Subject: Four-wire terminals for control cabinets

Dear design office,

We supply control cabinet builders, whose wiremen lose hours to terminals that need retightening. We need a push-in feed-through terminal block that joins four wires to one potential. It clips side by side with others on a top-hat rail, 34 to a row. We would take 300,000 rows a year, each with its rail.

The rail is IEC 60715 TH 35-7.5, 200 mm long, held by M5 screws in a plate tapped every 25 mm. Leave 20 mm of it free for an end cover and two end clamps. The cover and number tags will be made to suit your block. There is 80 mm between the wire ducts and 42 mm above the plate. A row with its rail may weigh 500 g. Our plug-in jumpers have legs 5.2 mm apart along the rail, in two rows 5 mm apart, and need 1.7 x 1.3 mm openings in the live metal.

Wires are 0.25 to 4 mm² solid, or up to 2.5 mm² with DIN 46228-4 ferrules, stripped 10 mm. A 0.6 x 3.5 mm screwdriver must free them with under 30 N and never touch live metal. A 100 N shove must break nothing. We test with a 2 mm probe, and a single block must come off the rail with a screwdriver.

IEC 60947-7-1 applies: 800 V, 24 A on 2.5 mm² with under 45 K rise, 8 kV surge, pollution degree 3, 300 A for one second, and a 50 N pull on a 2.5 mm² wire. Plastics must be V-0, and the covered row IP20.

We aim at €15 a row to make. You mould and stamp small electrical parts. Your moulds take one side slide each, and your assembly line can only push pieces straight in.

The designer's answer:

## What fits in 5.2 mm

The jumpers fix the pitch at 5.2 mm. Thirty-four blocks then take 176.8 mm and leave 23 mm of rail for the cover and clamps.

The hardest loads come at the outermost wires, which hang beyond the rail. With the outer release point 24.15 mm from the rail's middle, a 100 N shove tips the block over the lip's edge at 17.5 mm. That lip takes about 119 N, and the foot on the far side holds down 19 N. A 50 N pull on an outer wire, 29.15 mm out, puts about 68 N on the nearer catch of the foot.

For 8 kV and 800 V at pollution degree 3, I aim at 8 mm through air and 10 mm over surfaces from live metal to rail.

## Four wires in one line

Two tiers of clamps would make a short block. But a clamp with its wire funnel needs 18.6 mm of height, and the lowest copper cannot sit much under 18 mm above the plate. Two tiers come to about 55 mm, against 42 mm allowed.

So all four entries stand in one line, two on each side of the jumper shafts, with the two clamps of each side 10.3 mm apart. The block is 72.2 mm long and 36.8 mm high on its rail.

## A tray closed by its neighbour

A closed box needs two walls. At 0.6 mm each they leave 4.0 mm inside, and a 2.5 mm² ferrule's collar can measure 4.7 mm. A lid would also add ten million mouldings a year to a tight price.

The housing is therefore a tray, open on one flank and covered by the next block's back. Its 0.6 mm back wall, the 4.5 mm wide copper and 0.1 mm of play use up the pitch. Behind the entry mouths the wall drops to about 0.4 mm. That is the thinnest insulation in the block.

## Copper to carry, steel to press

One spring-bronze piece could both conduct and clamp. In copper, the 60 mm between the outer contacts at about 3.5 mm² has 0.0175 x 0.06 / 3.5 = 0.3 milliohm. Bronze has roughly six times that, so about 1 W at 24 A in the bar alone. I separate the jobs: a tinned copper bar carries the current, and four stainless springs press the wires on it.

The bar is one folded piece of 0.9 mm strip, with a floor and four pockets. The back of each inner contact wall is also the seat for the outer spring, which saves a wall on each side. The smallest floor section is beside a jumper window: (4.05 - 1.3) x 0.9 = 2.5 mm², the same as the rated wire. At 300 A it sees 121 A/mm².

Each spring is 0.28 mm strip, looped round a post in the housing. One leg hooks under the bar's seat. The other slopes down across the wire's path to the contact wall, its tip 35 degrees below horizontal, so that a pull on the wire wedges it tighter. Both legs narrow away from the 4 mm wide loop as the bending moment falls.

## Guiding and stopping the wire

The funnel narrows from 5.05 x 4.85 mm to a throat of 3 x 2.9 mm. Thick insulation or a large collar stops in the funnel; a thinner wire runs on to the copper floor, 7.8 mm below the throat. A pad embossed in each contact wall stands 0.2 mm inside the throat's edge, so a stiff wire rests on copper and not on plastic.

## A button between blade and live metal

A bare slot for the screwdriver would be cheapest, but the blade would then touch the live spring. An orange plastic button fills the shaft instead, and shows where to press. Its nose sits in a bend of the clamp leg and the spring lifts it again, so it needs no spring of its own.

A ledge stops it after 2 mm, before a heavy hand can overbend the spring. About 5 mm² of the button's head lands there, so 100 N gives 20 MPa. Two barbs on a forked stem keep the button captive.

## Holding the rail

A separate steel foot would be one more piece to make and fit ten million times. I mould the foot into the housing: a fixed hook under one lip and a sprung latch under the other. The latch reaches 1.25 mm behind the lip and hangs on two legs, 1.3 and 0.8 mm thick. The thicker one has 7.5 mm from its root to the catch, so drawing it clear strains it by about 1.5 x 1.3 x 1.25 / 7.5² = 4%, and up to twice that where the frame stops it tilting. That rules out glass-filled plastic, so the housing is unfilled V-0 PA6.

A slope in the latch's corner presses 0.25 mm into the lip's edge to take up play. A shoulder in the rail's trough keeps the block from sliding off its hook while the latch is levered.

## Tools for ten million trays

- **Housing:** injection moulded, the tool opening across the thin way. The funnels, shafts and test hole come from the one slide above. Pockets have half a degree of draft, and thick areas are cored.
- **Button:** V-0 PA6, injection moulded, with one slide for the screwdriver recess.
- **Bar:** stamped and folded in a progressive die, then tinned. It needs one thickness throughout and relief slits beside the folds.
- **Spring:** stamped from hard 301 strip and fully formed on its carrier. Inside bend radii are at least four times the thickness.
- **Rail:** 1 mm DC01 steel, slotted and folded in a die, then zinc plated. Its 5.3 x 15 mm slots at 25 mm suit the plate.

No component is bought in. Jumpers, end clamps, end cover and screws are supplied apart.

## From loose pieces to a row

Four springs go into the bar through a tapered guide, because they stand slightly wider when free. Bar and springs are pushed sideways into the tray, loops over posts, until four small teeth on the bar bite under the chamber roofs. Buttons snap in from above. In the cabinet the rail is screwed down first. Each block is then hooked on one lip and swung down until it latches.

## Check against the brief

- **Space:** met. 72.2 mm of 80; 37.05 mm of 42 with a button at its upper stop; 23 mm of rail free.
- **Mass:** met by estimate, about 410 g of 500, with blocks of 10 g and a rail of 67 g.
- **Rail, screws and jumpers:** met, with 5.3 mm slots for M5 every 25 mm, and 1.7 x 1.3 mm windows 5.2 mm apart along the rail and 5 mm across.
- **Wire range:** not shown for solid 4 mm², which needs 2.26 mm. The clamp opens 2.4 mm at 21 degrees of swing, but the button's 2 mm stroke turns the drawn leg only some 19, or 2.1 mm. The stroke must grow unless the leg's bending proves otherwise. To be tested. Very thin wires will need the button. A 10 mm strip covers the 7.8 mm from throat to floor: met.
- **Retightening:** there is no screw. The spring's grip after heat cycles is to be tested.
- **Release:** about 11 N estimated, to be tested. The blade meets only plastic: met.
- **100 N shove:** to be tested. The ledge bridges the spring chamber, and the rail's lip comes near its yield. If it stays bent, the rail needs a stronger steel.
- **50 N pull:** to be tested. The clamp should hold about 70 N, but its grip on 2.5 mm² is only some 6 N, because the loop is small and already worked to its strain limit. It relies on the tip biting, and a proof pull may leave a slight set. If the wire slips or the spring sets, the loop must grow. The latch's 68 N needs the same test.
- **Probe:** to be tested. A flat 2 mm tip meets the spring's loop only at its edge. Should it miss, hole or loop must move.
- **Removal by screwdriver:** to be tested once the latch frame's strain is worked out. Its legs must be longer if the plastic cannot take it.
- **24 A, 45 K and 300 A:** to be tested. Estimated loss is 0.66 W a block.
- **800 V and 8 kV:** the bar is 10.7 mm from the rail. A jumper leg at the bottom of its socket would be about 8 mm away. Surge and surface paths, to the neighbouring blocks too, are to be tested.
- **V-0:** met only by a grade rated V-0 at the 0.4 mm wall, which is still to be chosen.
- **IP20:** met with the end cover on. No opening that leads to live metal is wider than 8 mm, against a 12 mm test finger.
- **Moulds:** met, with one slide each.
- **Assembly line:** to be tested. Every push is straight, but the springs must be squeezed by their guide on the way in.
- **€15 a row:** not costed. It allows 44 cents a block, rail included, to be shown before tools are ordered. The missing lid, moulded foot, shared bar walls and plain copper serve it.

Until end clamps are fitted, only friction holds a block along the rail.

design.py (build123d, millimetres) builds the pieces and their assembly, and ends with product, the parts list, where each made piece names the folder of its shop programs. Its other words: bodies: what moves as one, the first standing still; joins: how the copies of a body hold; joints: a tree, each at 0 in the pose drawn; flexible: thin and springy; stops: copies that meet at the end of a range; followers: pushed along until they touch; order: each copy with the way it comes from, and how far; show: about six seconds of the product at work; stands: false if it is held, hung or bolted down; mounted: what a wall, door or bench holds; limbs: a latch, tab or flap that bends as part of its piece; yearly: how many are made in a year; spec: the ratings, loads, sizes and flows of such a product; tools: tool points with their payload.

FILE: design.py
"""A row of four-conductor push-in feed-through terminal blocks on a top-hat rail."""
from math import cos, radians, sin, sqrt, tan

from build123d import *


# Row. A block's open side is y = 0, the rail's back z = 0. Outlines are (x, z, corner radius).
BLOCKS, PITCH = 34, 5.2
END, TOP, BOTTOM = 36.1, 36.8, 1.5
DRAFT, PLAY = 0.5, 0.1

# Rail: IEC 60715 TH 35-7.5
RAIL_W, RAIL_TROUGH, RAIL_H, RAIL_T, RAIL_R = 35, 27, 7.5, 1, 0.8
RAIL_L, RAIL_OUT = 200, 0.3  # the far end has rail to spare for an end cover and two end clamps
RAIL_SLOT_L, RAIL_SLOT_W, RAIL_SLOT_PITCH, RAIL_SLOTS = 15, 5.3, 25, 8

# Clamps: each x is that of the inner right one; the outer one lies a step on, the left pair is mirrored
CLAMP_STEP = 10.3
CLAMPS = [(-1, CLAMP_STEP), (-1, 0), (1, 0), (1, CLAMP_STEP)]
ROOF = 30.3
CHAMBER_DEPTH, LEDGE = 4.6, 32.1  # the back wall, and the ledge that stops a button
CLAMP_Y = 2.55  # the middle of springs, buttons, test hole and jumper shafts
CHEEK_Y = 3.95  # a cheek on the back wall keeps the wire under the spring; its edge guides the button's nose
POST_X, POST_Y, POST_Z, POST_D = 12.4, 1.1, 28.5, 2.5
LEAD_IN = 0.15  # on the posts and round the chambers
ENTRY_X, ENTRY_Y = 18.85, 2.35
# A wire's way, as ovals (x, y, z, length, width): a DIN 46228-4 ferrule's collar, insulation, a throat for IEC 60947-1 gauge A3
FUNNEL = [(ENTRY_X, ENTRY_Y, TOP, 5.05, 4.85), (ENTRY_X, ENTRY_Y, 30.2, 4.9, 4.72), (ENTRY_X, 2.5, 29.9, 4.4, 4.3), (18.8, 2.5, 29.4, 4.05, 3.95),
          (18.75, 2.45, 28.7, 3.55, 3), (18.65, 2.45, 27.5, 3.05, 2.95), (18.65, 2.45, 26.9, 3, 2.9)]
ENTRY_SLOT_W, ENTRY_SLOT_Z = 2.6, 30

# Current bar
BAR_T, BAR_R, BAR_W = 0.9, 0.75, 4.5
BAR_Y, BAR_Z = CHAMBER_DEPTH - BAR_W, 18.2
BAR_BEND = BAR_R + BAR_T
JOG_X, JOG, JOG_ANGLE = 9.7, 0.7, 27
CONTACT_X, CONTACT_BACK, CONTACT_LOW, CONTACT_TOP, SIDE_TOP = 20.1, 4.35, 20.1, 27.3, 26.8
PAD_AT, PAD, PAD_R, PAD_H = (2.9, 23.4), (1.9, 3.8), 0.3, 0.15  # embossed in each contact wall; it stands proud of the throat
PAD_X = CONTACT_X - PAD_H
LIP_ROOM, TOOTH_L, TOOTH_H = 0.5, 1, 0.3  # a tooth on each contact wall bites into the chamber's roof
SEAT_X, SEAT_TOP = CONTACT_X + BAR_T - CLAMP_STEP, 24.3  # the wall that a spring's heel is hooked under
NOTCH_X, NOTCH_Z = (14.1, 15.9), 24.5
SIDES = [(SEAT_X + BAR_R, CONTACT_X - BAR_R), (NOTCH_X[0] + CLAMP_STEP, CONTACT_X - BAR_R + CLAMP_STEP)]
RELIEF = 0.75  # the slits beside the folds are as wide as a punch
SETBACK_X, SETBACK = 6.4, 0.45  # the floor's edge leaves a punch's width to the walls in the flat
JUMPER_X, JUMPER_STEP, WINDOW = -4.9, 5, (1.7, 1.3)  # windows for jumper legs, in line with shafts and sockets

# Clamp spring. A leg runs from the loop's crown on: (straight, bend to the left, its radius), ...
SPRING_T, SPRING_W, LOOP_Z = 0.28, 4, 28.4
LOOP_R, KINK_R = 1.55, 1.3  # on the strip's middle
CROWN_L = 0.3  # the die forms the loop in two strokes, with this land between them
NECK_ANGLE, BACK_ANGLE, STEEP_ANGLE, SHELF_ANGLE = 40, 30, 65, 6
NECK_L, BACK_L, STEEP_L = 1.3, 1.25, 2.5
FOOT_L, FOOT_ANGLE = 2.7, 6  # the foot leans off its seat, so that the whole fixed leg bends
SHELF_L, TIP_ANGLE = 1.4, 35  # the tip ends on the contact pad
HEEL_L = 1.1  # the seat's lower edge lies in the heel's crook; an outer spring's heel ends behind the side wall
PRELOAD = 3.5  # degrees by which the free loop stands wider
# Each leg narrows as its bending moment falls: (height over the loop's middle, width)
FIXED_WIDTHS = [(-10, 1), (-6, 1), (-1, 2.9), (1.2, SPRING_W)]
CLAMP_WIDTHS = [(-10, 2.5), (-0.4, 2.5), (1.2, SPRING_W)]
LEG_SWING, LEG_ROOT = 21, (11.4, 29.6)
HALF_LOOP = (90 + STEEP_ANGLE + NECK_ANGLE) / 2
CROWN, STEEP, SHELF, TIP = map(radians, (HALF_LOOP - STEEP_ANGLE, STEEP_ANGLE, SHELF_ANGLE, TIP_ANGLE))
KINK_X = CROWN_L / 2 * cos(CROWN) + (LOOP_R + KINK_R) * sin(STEEP) + STEEP_L * cos(STEEP)
KINK_Z = CROWN_L / 2 * sin(CROWN) + (LOOP_R + KINK_R) * cos(STEEP) - STEEP_L * sin(STEEP)
KNEE_X = KINK_X - 2 * KINK_R * sin(SHELF) + SHELF_L * cos(SHELF)
TIP_L = (PAD_X - POST_X - KNEE_X - (KINK_R + SPRING_T / 2) * sin(TIP)) / cos(TIP)
FIXED_LEG = [(CROWN_L / 2, HALF_LOOP, LOOP_R), (NECK_L, -NECK_ANGLE - BACK_ANGLE, KINK_R), (BACK_L, BACK_ANGLE - FOOT_ANGLE, KINK_R),
             (FOOT_L, FOOT_ANGLE - 90, KINK_R), (HEEL_L, 0, 0)]
CLAMP_LEG = [(CROWN_L / 2, -HALF_LOOP, LOOP_R), (STEEP_L, STEEP_ANGLE - SHELF_ANGLE, KINK_R), (SHELF_L, SHELF_ANGLE - TIP_ANGLE, KINK_R), (TIP_L, 0, 0)]

# Release button
BUTTON_X, HEAD_L, HEAD_W, GUIDE_PLAY = 13.85, 3.7, 3.6, 0.15
STEM_L, STEM_W = 1.5, 2.7
STEM_WALL = BUTTON_X + HEAD_L / 2 + GUIDE_PLAY  # takes the spring's side thrust on the stem
STROKE, LIFT = 2, 0.25  # down to the ledge; free upward, so that it never holds the clamp ajar
NOSE_R, NOSE_ANGLE = 0.25, 20
BARB_LEAD = 0.8  # two barbs, as wide as the head, catch under the chamber's roof and run on the cheek
FORK_W, FORK_Z = 1.3, -1.8  # the stem is forked, so that the barbs can spring in
BLADE_SLOT, DIMPLE_D, DIMPLE_H = 0.8, 2.8, 0.7  # for a 0.6 x 3.5 screwdriver
SCALLOP, SCALLOP_R = 0.3, 3

# Housing
NEST_X, NEST_R = 10.55, 2  # the wall behind a spring's loop
TEST_X = -10.65
# The test hole takes a 2 mm probe; its foot slopes onto a spring's loop
TEST_HOLE = [(TEST_X, CLAMP_Y, TOP, 2.5, 2.15), (TEST_X, CLAMP_Y, 29.8, 2.35, 2.02), (-10.7, CLAMP_Y, 28.5, 0.8, 0.3)]
WELL_W, WELL_Z, SHAFT, SHAFT_Z = 7.6, 31.2, (8, 3.8), 20.1
SHAFT_RIB = (2 * JUMPER_STEP - SHAFT[0], 1.8)
PEAK, PEAK_STEP, PEAK_H, PEAK_TAPER = (1.5, 1.1), 3.4, 1.3, 12  # the ribs rise above the well's floor and part a jumper's way
SOCKET, SOCKET_Z = (2.2, 3), 13.8  # room for jumper legs under the bar
COVER_HOLES, COVER_HOLE_D, COVER_HOLE_DEPTH = [(-33.2, 19.2), (1.9, 31.9), (33.2, 19.2)], 1.8, 4
WEB_DEPTH, END_DEPTH, RIB_DEPTH, GROOVE_DEPTH = 1.9, 3.5, 2.2, 0.6
CORING_AT, CORING = (10.2, 33.6), (1.6, 2.8)  # from the back
MARK_AT, MARK_D, MARK_DEPTH = (3.4, 11.8), 4.2, 0.3
DISH_Z, DISH_R, DISH_DEPTH = 28.7, (1.1, 0.5), 0.15  # under the last wire entry
GRIP_Z, GRIP_R, GRIP_H, WAIST, WAIST_R = 18.2, 0.45, 0.25, 0.9, 27
GRIP_RIBS, GRIP_ARC = 7, 20
LEFT_GROOVES, LEFT_PITCH = 5, 1.6
FOOT_X, FOOT_Z, HOOK_X, LATCH_X = 17.55, 6.35, 16, -16.25  # DIN foot for IEC 60715 TH 35
LATCH_WEDGE = 0.45  # a slope in the latch's corner presses on the lip's edge; the latch is drawn relaxed, 0.25 into it
SHOULDER_X, SHOULDER_Y, SHOULDER_Z = (10.9, 12.5), 2.6, 6.5  # reaches into the rail's trough and takes the push of levering
LATCH_ROOT = 13.8
MID_Z = BAR_Z - JOG

# Housing outlines
END_MARKER = [(END, 30.3, 0.2), (35.5, 30.3, 0.2), (35.4, 29.7, 0.2), (34.7, 29.8, 0.4), (33.7, 35.9, 0.3), (35.1, 35.9, 0.2), (35.1, TOP, 0.3)]
TOP_MARKER = [(9.8, TOP, 0.2), (9.6, 35.7, 0.2), (8, 35.7, 0.4), (8.1, 34.9, 0.3), (8.6, 33.8, 0.4), (1.5, 33.8, 0.4), (2, 34.9, 0.3),
              (2.1, 35.7, 0.4), (0.5, 35.7, 0.2), (0.3, 36.4, 0.2), (-0.4, 36.4, 0.2)]
WELL = [(JUMPER_X + WELL_W / 2, 35.3, 0.5), (JUMPER_X + WELL_W / 2, WELL_Z, 0), (JUMPER_X - WELL_W / 2, WELL_Z, 0),
        (JUMPER_X - WELL_W / 2, 35.8, 0.5), (-9.2, TOP, 0.2)]
SHOULDER = [(SHOULDER_X[0], RAIL_H, 0), (SHOULDER_X[0], SHOULDER_Z, 0.2), (SHOULDER_X[1], SHOULDER_Z, 0.2), (SHOULDER_X[1], RAIL_H, 0)]
FOOT = [(-END, 14.4, 0.6), (-32.6, 14.4, 0.4), (-32.9, 3.1, 0.6), (-34.8, 3.1, 0.5), (-34.4, 5.3, 0.5), (-35.8, 5.3, 0.6), (-END, 3.5, 1),
        (-END, BOTTOM, 0.4), (-18.1, BOTTOM, 0.8), (LATCH_X, 5.9, 0.3), (LATCH_X, FOOT_Z, 0.1), (LATCH_WEDGE - FOOT_X, FOOT_Z, 0),
        (-FOOT_X, FOOT_Z + LATCH_WEDGE, 0), (-17.7, 7.7, 1), (-16.3, LATCH_ROOT, 0.7), (-14.3, LATCH_ROOT, 0.7), (-16, RAIL_H, 0.3),
        *SHOULDER, (FOOT_X, RAIL_H, 0), (FOOT_X, FOOT_Z, 0),
        (HOOK_X, FOOT_Z - 0.2, 0.3), (16.3, 3.8, 3), (17.4, BOTTOM, 1), (19.6, BOTTOM, 2), (END, 10.1, 1.2)]
LATCH_WINDOW = [(-31.8, LATCH_ROOT, 0.4), (-32.1, 3, 0.4), (-19.2, 3, 0.4), (-19, 7.8, 2), (-17.6, LATCH_ROOT, 0.8)]
WEB = [(-35, 16.8, 0.2), (-35, 15.2, 0.2), (-12.9, 15, 1.2), (-14.7, 8.4, 0.2), (18.7, 8.4, 0.6), (18.7, 5.6, 0.8), (17.1, 5.4, 0.3),
       (17.3, 4, 2), (18.1, 2.4, 0.6), (19.4, 2.4, 1), (35.2, 10.7, 0.8), (35, 12.6, 2), (34.3, 15, 2), (34.3, 16.8, 0.3), (11.5, 16.8, 0.3),
       (11.2, 15.5, 0.5), (-0.3, 15.5, 0.2), (-0.3, 12.8, 1), (-9.5, 12.8, 1), (-9.8, 16.8, 0.2)]
WEB_PADS, WEB_PAD_R = [(22.7, 16.9), (34.5, 15)], 0.7
END_POCKET = [(32.25, 36.1, 0.2), (32.25, 29.6, 1), (32, 28.6, 1), (32, 21, 0.3), (34.4, 21, 0.4), (35.3, 25.3, 2), (35.3, 28.8, 0.4),
              (34, 29.3, 0.8), (33.05, 36.1, 0.2)]
END_RIB = [(33.3, 21.7, 0.3), (33.9, 23, 0.5), (33.7, 24.6, 0.3), (32.7, 23.4, 0.5)]
POST_TAIL = [(11.7, 27.8, 0), (12.5, 26.4, 1), (12.5, 23.8, 0.35), (13.3, 23.8, 0.35), (13.3, POST_Z, 0)]
CHAMBER = [(SEAT_X - BAR_T - 2 * PLAY, BAR_Z, 0), (CONTACT_X + BAR_T + PLAY, BAR_Z, 0.4), (CONTACT_X + BAR_T + PLAY, CONTACT_TOP + PLAY, 0.15),
           (CONTACT_X - LIP_ROOM, CONTACT_TOP + PLAY, 0), (CONTACT_X - LIP_ROOM, SIDE_TOP + 2 * PLAY, 0), (STEM_WALL, SIDE_TOP + 2 * PLAY, 0),
           (STEM_WALL, ROOF, 0), (NEST_X, ROOF, NEST_R), (NEST_X, SEAT_TOP + PLAY, 0), (SEAT_X - BAR_T - 2 * PLAY, SEAT_TOP + PLAY, 0)]
CHEEK = [(STEM_WALL, BAR_Z + BAR_T + 2 * PLAY, 0), (PAD_X - PLAY, BAR_Z + BAR_T + 2 * PLAY, 0), (PAD_X - PLAY, POST_Z, 0), (STEM_WALL, POST_Z, 0)]
BAR_SLOT = [(-11.2, SHAFT_Z, 0), (-11.2, BAR_Z, 0), (-10.2, MID_Z, 0), (-0.2, MID_Z, 0), (-0.2, 16.4, 0.2), (10.2, 16.4, 0.3), (11.2, BAR_Z, 0),
            (11.2, SHAFT_Z, 0), (9.6, SHAFT_Z, 0), (9.6, 29.4, 2.5), (11.3, 31.4, 0.3), (3.5, 31.4, 0.3), (2.8, 30.1, 1.2), (0.3, 30.1, 0.2),
            (0.3, MID_Z + BAR_T + 2 * PLAY, 0.2), (-0.9, MID_Z + BAR_T + 2 * PLAY, 0.2), (-0.9, SHAFT_Z, 0)]
KEYHOLE = [(JUMPER_X - 0.4, BAR_Z, 0), (JUMPER_X - 0.6, 13.9, 0.5), (JUMPER_X + 0.6, 13.9, 0.5), (JUMPER_X + 0.4, BAR_Z, 0)]
CENTRE_RIB = [(3.1, 21.6, 0.2), (3.1, 20.2, 0.6), (6.7, 20.2, 0.6), (6.7, 28.4, 0.3), (5.8, 28.4, 0.3), (5.8, 21, 0.2), (3.9, 21, 0.2), (3.8, 21.6, 0.2)]
LOW_RIBS = [((6.25, 29.7), (0.7, 4)), ((8.2, 26.2), (3.6, 0.8)), ((4.7, 20.6), (9.4, 0.7))]  # middle, size
TEST_GROOVE = [(-10.9, 36.2, 0.2), (-10.9, 30.8, 0.5), (-9.3, 28.6, 0.15), (-9.3, 29.8, 0.3), (-10, 30.9, 0.5), (-10, 36.2, 0.2)]
SHAFT_GROOVE_Z, SHAFT_GROOVE = 25.7, (0.8, 7)


def mirrored(corners):
    return [(-x, z, r) for x, z, r in reversed(corners)]


def outline(corners):
    """A face from corners (x, z, radius)."""
    with BuildSketch() as shape:
        Polygon(*[c[:2] for c in corners], align=None)
        for x, z, r in corners:
            if r:
                fillet(shape.vertices().sort_by_distance((x, z, 0))[0], r)
    return shape.sketch


def drafted(sketch, depth, way=(0, 1, 0), mode=Mode.SUBTRACT):
    """Extrudes a sketch with the mould's draft: a pocket from the open side, unless told otherwise."""
    for face in sketch.sketch.faces():
        with BuildPart(mode=Mode.PRIVATE) as prism:
            extrude(face, depth, dir=way)
            draft(prism.faces().sort_by(Axis((0, 0, 0), way))[1:-1], Plane(face.center(), z_dir=way), DRAFT)
        add(prism.part, mode=mode)


def at_depth(y):
    return Plane.XZ.offset(-y)


def passage(ovals, step=0, turn=0):
    """Lofts a passage through ovals (x, y, z, length, width)."""
    with BuildPart(mode=Mode.PRIVATE) as pin:
        for x, y, z, *size in ovals:
            with BuildSketch(Plane.XY.offset(z)), Locations((x + step, y)):
                SlotOverall(*size, rotation=turn)
        loft(ruled=True)
    add(pin.part)


def housing_blank():
    """The housing's outside, with foot, marker grooves and ribbed grips."""
    with BuildPart() as blank:
        with BuildSketch(Plane.XZ) as side:
            add(outline(FOOT + END_MARKER + TOP_MARKER + WELL + mirrored(END_MARKER)))
            with Locations((END - WAIST + WAIST_R, GRIP_Z)):
                Circle(WAIST_R, mode=Mode.SUBTRACT)
                with PolarLocations(WAIST_R + GRIP_R - GRIP_H, GRIP_RIBS, 180 - GRIP_ARC / 2, GRIP_ARC, endpoint=True):
                    Circle(GRIP_R)
            with Locations((GRIP_H - END - GRIP_R, GRIP_Z + LEFT_PITCH)), GridLocations(0, LEFT_PITCH, 1, LEFT_GROOVES):
                Circle(GRIP_R, mode=Mode.SUBTRACT)
        drafted(side, PITCH, mode=Mode.ADD)
        with BuildSketch(at_depth(PITCH)) as web:  # the web is cored from the back too
            add(outline(WEB))
        drafted(web, WEB_DEPTH, (0, -1, 0))
        with BuildSketch(at_depth(PITCH)) as coring, Locations(CORING_AT):
            RectangleRounded(*CORING, 0.5)
        drafted(coring, END_DEPTH, (0, -1, 0))
        with BuildSketch(Plane.XY.offset(WELL_Z - PLAY)) as peaks, Locations((JUMPER_X, CLAMP_Y)), GridLocations(0, PEAK_STEP, 1, 2):
            Rectangle(*PEAK)
        extrude(peaks.sketch, PEAK_H, taper=PEAK_TAPER)
    return blank.part


def housing_shafts():
    """All that opens upward: wire entries, button guides, test hole and jumper shafts."""
    down, top = (0, 0, -1), Plane.XY.offset(TOP)
    with BuildPart() as shafts:
        for step in (0, CLAMP_STEP):
            passage(FUNNEL, step)
        with BuildSketch(top) as guides, Locations((BUTTON_X, CLAMP_Y), (BUTTON_X + CLAMP_STEP, CLAMP_Y)):
            Rectangle(HEAD_L + 2 * GUIDE_PLAY, HEAD_W + 2 * GUIDE_PLAY)
            with Locations((SCALLOP - HEAD_L / 2 - SCALLOP_R, 0)):
                Circle(SCALLOP_R - GUIDE_PLAY, mode=Mode.SUBTRACT)
        drafted(guides, TOP - LEDGE, down, Mode.ADD)
        with Locations(*[(BUTTON_X + step + (HEAD_L - STEM_L - PLAY) / 2, CLAMP_Y, (ROOF + LEDGE) / 2) for step in (0, CLAMP_STEP)]):
            Box(STEM_L + 2 * GUIDE_PLAY, STEM_W + 2 * GUIDE_PLAY, LEDGE - ROOF + 2 * PLAY)
        mirror(about=Plane.YZ)
        passage(TEST_HOLE, turn=90)
        with BuildSketch(top) as jumper, Locations((JUMPER_X, CLAMP_Y)):
            Rectangle(*SHAFT)
            with GridLocations(0, SHAFT[1], 1, 2):
                RectangleRounded(*SHAFT_RIB, 0.5, mode=Mode.SUBTRACT)
        drafted(jumper, TOP - SHAFT_Z + PLAY, down, Mode.ADD)
        with BuildSketch(Plane.XY.offset(SHAFT_Z)) as sockets, Locations((JUMPER_X, CLAMP_Y)), GridLocations(JUMPER_STEP, 0, 2, 1):
            Rectangle(*SOCKET)
        drafted(sockets, SHAFT_Z - SOCKET_Z, down, Mode.ADD)
    return shafts.part


def housing_posts():
    """A post locates each spring's loop; its tail catches a leg that is forced too far."""
    with BuildPart() as posts:
        with BuildSketch(at_depth(CHAMBER_DEPTH)) as roots, Locations((0, 0), (CLAMP_STEP, 0)):
            add(outline(POST_TAIL))
            with Locations((POST_X, POST_Z)):
                Circle(POST_D / 2)
        drafted(roots, CHAMBER_DEPTH - POST_Y, (0, -1, 0), Mode.ADD)
        chamfer(posts.edges().group_by(Axis.Y)[0], LEAD_IN)
        mirror(about=Plane.YZ)
    return posts.part


def make_housing():
    out = (0, -1, 0)
    with BuildPart() as housing:
        add(housing_blank())
        with BuildSketch(Plane.XZ) as chambers:
            with Locations((0, 0), (CLAMP_STEP, 0)):
                add(outline(CHAMBER))
            mirror(about=Plane.YZ)
            add(outline(BAR_SLOT))
            add(outline(KEYHOLE))
        drafted(chambers, CHAMBER_DEPTH)
        chamfer(housing.faces().sort_by(Axis.Y)[0].inner_wires().edges(), LEAD_IN)
        with BuildSketch(at_depth(CHAMBER_DEPTH)) as cheeks:
            with Locations((0, 0), (CLAMP_STEP, 0)):
                add(outline(CHEEK))
            mirror(about=Plane.YZ)
        drafted(cheeks, CHAMBER_DEPTH - CHEEK_Y, out, Mode.ADD)
        with BuildSketch(Plane.XZ) as shoulder:  # it stands back from the open side
            add(outline(SHOULDER))
        extrude(shoulder.sketch, SHOULDER_Y, dir=(0, 1, tan(radians(DRAFT))), mode=Mode.SUBTRACT)
        with BuildSketch(Plane.XZ) as latch:
            add(outline(LATCH_WINDOW))
        drafted(latch, PITCH)
        with BuildSketch(Plane.XZ) as web:
            add(outline(WEB))
            with Locations(*WEB_PADS):
                Circle(WEB_PAD_R, mode=Mode.SUBTRACT)
        drafted(web, WEB_DEPTH)
        with BuildSketch(at_depth(WEB_DEPTH)) as mark, Locations(MARK_AT):
            Circle(MARK_D / 2)
        drafted(mark, MARK_DEPTH)
        with Locations((ENTRY_X + CLAMP_STEP, DISH_DEPTH / 2, DISH_Z)):
            Cone(*DISH_R, DISH_DEPTH, rotation=(-90, 0, 0), mode=Mode.SUBTRACT)
        with BuildSketch(Plane.XZ) as ends:
            add(outline(END_POCKET))
            mirror(about=Plane.YZ)
        drafted(ends, END_DEPTH)
        with BuildSketch(Plane.XZ) as holes, Locations(*COVER_HOLES):  # for an end cover's pegs
            Circle(COVER_HOLE_D / 2)
        drafted(holes, COVER_HOLE_DEPTH)
        with BuildSketch(Plane.XZ) as grooves:
            add(outline(TEST_GROOVE))
            with Locations((JUMPER_X, SHAFT_GROOVE_Z)):
                Rectangle(*SHAFT_GROOVE)
            with Locations(*[(side * (ENTRY_X + step), TOP) for side, step in CLAMPS]):
                RectangleRounded(ENTRY_SLOT_W, 2 * (TOP - ENTRY_SLOT_Z), 1)
        drafted(grooves, GROOVE_DEPTH)
        add(housing_shafts(), mode=Mode.SUBTRACT)
        add(housing_posts())
        with BuildSketch(at_depth(CHAMBER_DEPTH)) as rib:
            add(outline(CENTRE_RIB))
        drafted(rib, CHAMBER_DEPTH - PLAY, out, Mode.ADD)
        with BuildSketch(at_depth(CHAMBER_DEPTH)) as low_ribs:
            for middle, size in LOW_RIBS:
                with Locations(middle):
                    Rectangle(*size)
        drafted(low_ribs, CHAMBER_DEPTH - RIB_DEPTH, out, Mode.ADD)
        with BuildSketch(at_depth(END_DEPTH)) as end_ribs:
            add(outline(END_RIB))
            mirror(about=Plane.YZ)
        drafted(end_ribs, END_DEPTH - PLAY, out, Mode.ADD)
    return housing.part


def make_current_bar():
    """A floor with four folded pockets: a side wall toward the open side, and a contact wall folded back from it."""
    back, fold_y, fold_z = BAR_Y + BAR_W, BAR_Y + BAR_BEND, BAR_Z + BAR_BEND
    jog_end, lean = JOG_X + JOG / tan(radians(JOG_ANGLE)), BAR_T * tan(radians(JOG_ANGLE / 2))
    with BuildPart() as bar:
        with BuildSketch(at_depth(back)):
            add(outline([(0, MID_Z, 0), (JOG_X, MID_Z, BAR_BEND), (jog_end, BAR_Z, BAR_R), (SIDES[1][1], BAR_Z, 0), (SIDES[1][1], BAR_Z + BAR_T, 0),
                         (jog_end - lean, BAR_Z + BAR_T, BAR_BEND), (JOG_X - lean, MID_Z + BAR_T, BAR_R), (0, MID_Z + BAR_T, 0)]))
        extrude(amount=BAR_W)
        with BuildSketch(), Locations((SETBACK_X, BAR_Y)):
            Rectangle(END, 2 * SETBACK, align=(Align.MIN, Align.CENTER))
        extrude(amount=fold_z, mode=Mode.SUBTRACT)
        for start, end in SIDES:
            with BuildSketch(), Locations(((start + end) / 2, BAR_Y)):
                Rectangle(end - start + 2 * RELIEF, 2 * BAR_BEND)
            extrude(amount=fold_z, mode=Mode.SUBTRACT)
            with BuildSketch(Plane.YZ.offset(start)):  # side wall
                add(outline([(BAR_Y, BAR_Z, BAR_BEND), (back, BAR_Z, 0), (back, BAR_Z + BAR_T, 0), (BAR_Y + BAR_T, BAR_Z + BAR_T, BAR_R),
                             (BAR_Y + BAR_T, SIDE_TOP, 0), (BAR_Y, SIDE_TOP, 0)]))
            extrude(amount=end - start)
        for x, way, high in [(SIDES[0][0], -1, SEAT_TOP), *[(end, 1, SIDE_TOP) for _, end in SIDES]]:
            with BuildSketch(Plane.XY.offset(CONTACT_LOW)):  # spring seat and contact walls
                add(outline([(x - way, BAR_Y, 0), (x + way * BAR_BEND, BAR_Y, BAR_BEND), (x + way * BAR_BEND, CONTACT_BACK, 0),
                             (x + way * BAR_R, CONTACT_BACK, 0), (x + way * BAR_R, BAR_Y + BAR_T, BAR_R), (x - way, BAR_Y + BAR_T, 0)]))
            extrude(amount=high - CONTACT_LOW)
        with BuildSketch(Plane.YZ.offset(CONTACT_X), Plane.YZ.offset(CONTACT_X + CLAMP_STEP)):  # lips behind the funnels, without flare
            Polygon((fold_y, SIDE_TOP), (CONTACT_BACK, SIDE_TOP), (CONTACT_BACK, CONTACT_TOP), (CONTACT_BACK - TOOTH_L, CONTACT_TOP + TOOTH_H),
                    (CONTACT_BACK - TOOTH_L, CONTACT_TOP), (fold_y, CONTACT_TOP), align=None)
        extrude(amount=BAR_T)
        for step in (0, CLAMP_STEP):  # contact pads, and the pits behind them
            for x, mode in ((PAD_X, Mode.ADD), (PAD_X + BAR_T, Mode.SUBTRACT)):
                with BuildSketch(Plane.YZ.offset(x + step)), Locations(PAD_AT):
                    RectangleRounded(*PAD, PAD_R)
                extrude(amount=PAD_H, taper=-45, mode=mode)
        with BuildSketch(at_depth(fold_y)):  # notches under the buttons
            for step, radius in ((0, 0.4), (CLAMP_STEP, 0)):
                left, right = NOTCH_X[0] + step, NOTCH_X[1] + step
                add(outline([(left, NOTCH_Z, radius), (right, NOTCH_Z, 0.4), (right, TOP, 0), (left, TOP, 0)]))
        extrude(amount=BAR_BEND, mode=Mode.SUBTRACT)
        mirror(about=Plane.YZ)
        with BuildSketch(), Locations((JUMPER_X, CLAMP_Y)), GridLocations(JUMPER_STEP, 0, 2, 1):
            RectangleRounded(*WINDOW, BAR_T / 2)
        extrude(amount=fold_z, mode=Mode.SUBTRACT)
    return bar.part


def leg_line(leg, side):
    """The middle line of a spring's leg, from the crown to the right (1) or the left (-1)."""
    at, way = Vector(-sin(CROWN), cos(CROWN)) * LOOP_R, Vector(cos(CROWN), sin(CROWN)) * side
    with BuildLine(mode=Mode.PRIVATE) as middle:
        for length, bend, radius in leg:
            line = Line(at, at + way * length)
            if bend:
                arc = JernArc(line @ 1, way, radius, bend)
                at, way = arc @ 1, arc % 1
    return middle.wire()


def make_clamp_spring():
    """As fitted, about the middle of its loop."""
    with BuildPart() as spring:
        for leg, side, widths in ((FIXED_LEG, -1, FIXED_WIDTHS), (CLAMP_LEG, 1, CLAMP_WIDTHS)):
            with BuildPart():
                with BuildSketch(Plane.XZ):
                    trace(leg_line(leg, side), SPRING_T)
                extrude(amount=SPRING_W / 2, both=True)
                with BuildSketch(Plane.YZ):
                    edge = [(width / 2, z, 0) for z, width in [*widths, (2 * LOOP_R, SPRING_W)]]
                    add(outline(edge + mirrored(edge)))
                extrude(amount=CLAMP_STEP, both=True, mode=Mode.INTERSECT)
    return spring.part


def make_button():
    """About the middle of its top; the nose stands in the kink of the clamp leg."""
    face, head, barb = HEAD_L / 2, LEDGE + STROKE - TOP, ROOF - LIFT - TOP
    off = POST_X + KINK_X - (BUTTON_X + face - NOSE_R)
    tip = LOOP_Z + KINK_Z - sqrt((KINK_R - SPRING_T / 2 - NOSE_R) ** 2 - off ** 2) - NOSE_R - TOP
    nose = tip + NOSE_R - NOSE_R / tan(radians(NOSE_ANGLE / 2))
    with BuildPart() as button:
        with BuildSketch(at_depth(HEAD_W / 2)):
            add(outline([(-face, 0, 0), (-face, head, 0), (face - STEM_L, head, 0),
                         (face - STEM_L, nose + STEM_L / tan(radians(NOSE_ANGLE)), 1), (face, nose, NOSE_R), (face, 0, 0)]))
        extrude(amount=HEAD_W)
        draft(button.faces().filter_by(Axis.Y), Plane.ZY.offset(-face), DRAFT)
        with BuildSketch(Plane.YZ.offset(-face)):  # the stem is waisted above two barbs
            add(outline([(STEM_W / 2, head, 0), (STEM_W / 2, barb, 0), (HEAD_W / 2 + PLAY, barb, 0), (HEAD_W / 2 + PLAY, tip + BARB_LEAD, 0),
                         (STEM_W / 2, tip - PLAY, 0), (HEAD_W, tip - PLAY, 0), (HEAD_W, head, 0)]))
            mirror(about=Plane.YZ)
            with Locations((0, nose)):
                SlotOverall(2 * (FORK_Z - nose), FORK_W, rotation=90)
        extrude(amount=HEAD_L, mode=Mode.SUBTRACT)
        with Locations((SCALLOP - face - SCALLOP_R, 0, 0)):
            Cylinder(SCALLOP_R, -2 * head, mode=Mode.SUBTRACT)
        Cone(BLADE_SLOT / 4, DIMPLE_D / 2, DIMPLE_H, align=(Align.CENTER, Align.CENTER, Align.MAX), mode=Mode.SUBTRACT)
        Box(BLADE_SLOT, 2 * HEAD_W, 2 * DIMPLE_H, mode=Mode.SUBTRACT)
    return button.part


def make_rail():
    lip, wall, outer = RAIL_W / 2, RAIL_TROUGH / 2, RAIL_R + RAIL_T
    half = [(wall, 0, outer), (wall, RAIL_H - RAIL_T, RAIL_R), (lip, RAIL_H - RAIL_T, 0), (lip, RAIL_H, 0), (wall - RAIL_T, RAIL_H, outer), (wall - RAIL_T, RAIL_T, RAIL_R)]
    with BuildPart() as rail:
        with BuildSketch(Plane.XZ):
            add(outline(half + mirrored(half)))
        extrude(amount=RAIL_L / 2, both=True)
        with BuildSketch(), GridLocations(0, RAIL_SLOT_PITCH, 1, RAIL_SLOTS):
            SlotOverall(RAIL_SLOT_L, RAIL_SLOT_W, rotation=90)
        extrude(amount=RAIL_T, mode=Mode.SUBTRACT)
    return rail.part


def at_clamps(x, y, z):
    """A place at each clamp of the row, block by block from the left."""
    return [Location((side * (x + step), y + n * PITCH, z), (0, 0, 90 - 90 * side)) for n in range(BLOCKS) for side, step in CLAMPS]


if __name__ == "__main__":
    housing, bar, spring, button = make_housing(), make_current_bar(), make_clamp_spring(), make_button()
    row = [Location((0, n * PITCH, 0)) for n in range(BLOCKS)]
    assembly = Compound(children=[
        Location((0, RAIL_L / 2 - RAIL_OUT, 0)) * make_rail(),  # Rail-1
        *[place * housing for place in row],  # Housing
        *[place * bar for place in row],  # Current bar
        *[place * spring for place in at_clamps(POST_X, CLAMP_Y, LOOP_Z)],  # Clamp spring
        *[place * button for place in at_clamps(BUTTON_X, CLAMP_Y, TOP)],  # Button
    ])

blocks = range(1, BLOCKS + 1)
clamps = [(len(CLAMPS) * (n - 1) + i, n, side, step) for n in blocks for i, (side, step) in enumerate(CLAMPS, 1)]


def of_block(piece, block):
    return [f"{piece}-{k}" for k, n, *_ in clamps if n == block]


def fit_block(n):
    """Springs into the bar, bar into the housing, buttons from the top; then hooked on the rail and swung down."""
    return [
        {"group": f"contact {n}", "steps": [{"put": [f"Current bar-{n}"]}, {"put": of_block("Clamp spring", n), "from": [0, 1, 0], "travel": 6}]},
        {"group": f"block {n}", "steps": [{"put": [f"Housing-{n}"]}, {"put": [f"@contact {n}"], "from": [0, -1, 0], "travel": 6},
                                          {"put": of_block("Button", n), "from": [0, 0, 1], "travel": 12}]},
        {"put": [f"@block {n}"], "turn": {"at": [RAIL_W / 2, 0, RAIL_H], "axis": [0, 1, 0], "angle": 12}, "path": [[3, 0, 0], [0, 0, 40]]},
    ]


product = {
    "name": "Four-conductor push-in feed-through terminal blocks on a DIN rail",
    "yearly": 300000,  # rows: about ten million blocks
    "pieces": {
        "Rail": {"folder": "rail", "material": "steel DC01", "finish": "zinc steel"},
        "Housing": {"folder": "housing", "material": "PA6 V0", "finish": "#b6b8b4 plastic"},
        "Current bar": {"folder": "current_bar", "material": "copper ETP", "finish": "tin"},
        "Clamp spring": {"folder": "clamp_spring", "material": "stainless spring steel 301", "finish": "stainless steel", "flexible": True},
        "Button": {"folder": "button", "material": "PA6 V0", "finish": "#f57c14 plastic"},
    },
    "bodies": {"row": ["Rail-1"], **{f"button {k}": [f"Button-{k}"] for k, *_ in clamps}},
    # The latch is a frame on two sprung legs, which a screwdriver draws 1.3 aside; along the rail only its friction holds until end clamps are set
    "joins": [*[[f"Housing-{n}", "Rail-1", "snap"] for n in blocks],
              *[[f"Current bar-{n}", f"Housing-{n}", "press"] for n in blocks],  # tight only between the floor and its four teeth
              *[[f"Button-{k}", f"Housing-{n}", "snap"] for k, n, *_ in clamps]],  # the barbs only keep it captive, and it slides
    "joints": [{"name": f"press {k}", "type": "slide", "on": "row", "moves": f"button {k}", "axis": [0, 0, -1], "range": [-LIFT, STROKE],
                "at": [side * (BUTTON_X + step), CLAMP_Y + (n - 1) * PITCH, TOP]} for k, n, side, step in clamps],
    "stops": [{"joint": f"press {k}", "at": at, "between": [f"Button-{k}", f"Housing-{n}"]} for k, n, *_ in clamps for at in (-LIFT, STROKE)],
    "limbs": [{"name": f"leg {k}", "of": f"Clamp spring-{k}", "box": [[0.1, -2.1, -7], [9, 2.1, 2]], "axis": [0, side, 0], "range": [0, LEG_SWING],
               "at": [side * (LEG_ROOT[0] + step), CLAMP_Y + (n - 1) * PITCH, LEG_ROOT[1]]} for k, n, side, step in clamps],
    # The leg follows its button; it also lifts the button again, and a wire pushes it aside without the button
    "followers": [{"joint": f"leg {k}", "between": [f"Clamp spring-{k}", f"Button-{k}"], "toward": -1} for k, *_ in clamps],
    "order": [{"put": ["Rail-1"]}, *[step for n in reversed(blocks) for step in fit_block(n)]],
    "show": [{"move": {f"press {k}": to}, "seconds": 0.75} for k, n, *_ in clamps if n == 1 for to in (STROKE, 0)],
    "stands": False,
    "mounted": ["Rail-1"],
    "spec": {"size": [2 * END, RAIL_L, TOP], "grams": 10 * BLOCKS + 60, "volts": 800, "amps": 24, "hz": 50, "ka": 0.3, "bil_kv": 8,
             "watts_lost": 0.66 * BLOCKS, "ip": 20,  # only once an end cover, sold apart, shuts the first block's open side
             "loads": [{"joint": "press 1", "newtons": 100},  # a hand on the screwdriver
                       {"on": "Current bar-1", "newtons": 50, "way": [0, 0, 1], "at": [-PAD_X - CLAMP_STEP, CLAMP_Y, NOTCH_Z]}],  # a pull on a wire
             "mates": [["Housing-1", "DIN foot"], ["Rail-1", "DIN rail"]],
             "swap": {"pull": [0, 0, 1], "grip": "Housing-1", "release": "latch", "live": False, "tools": True}},
}
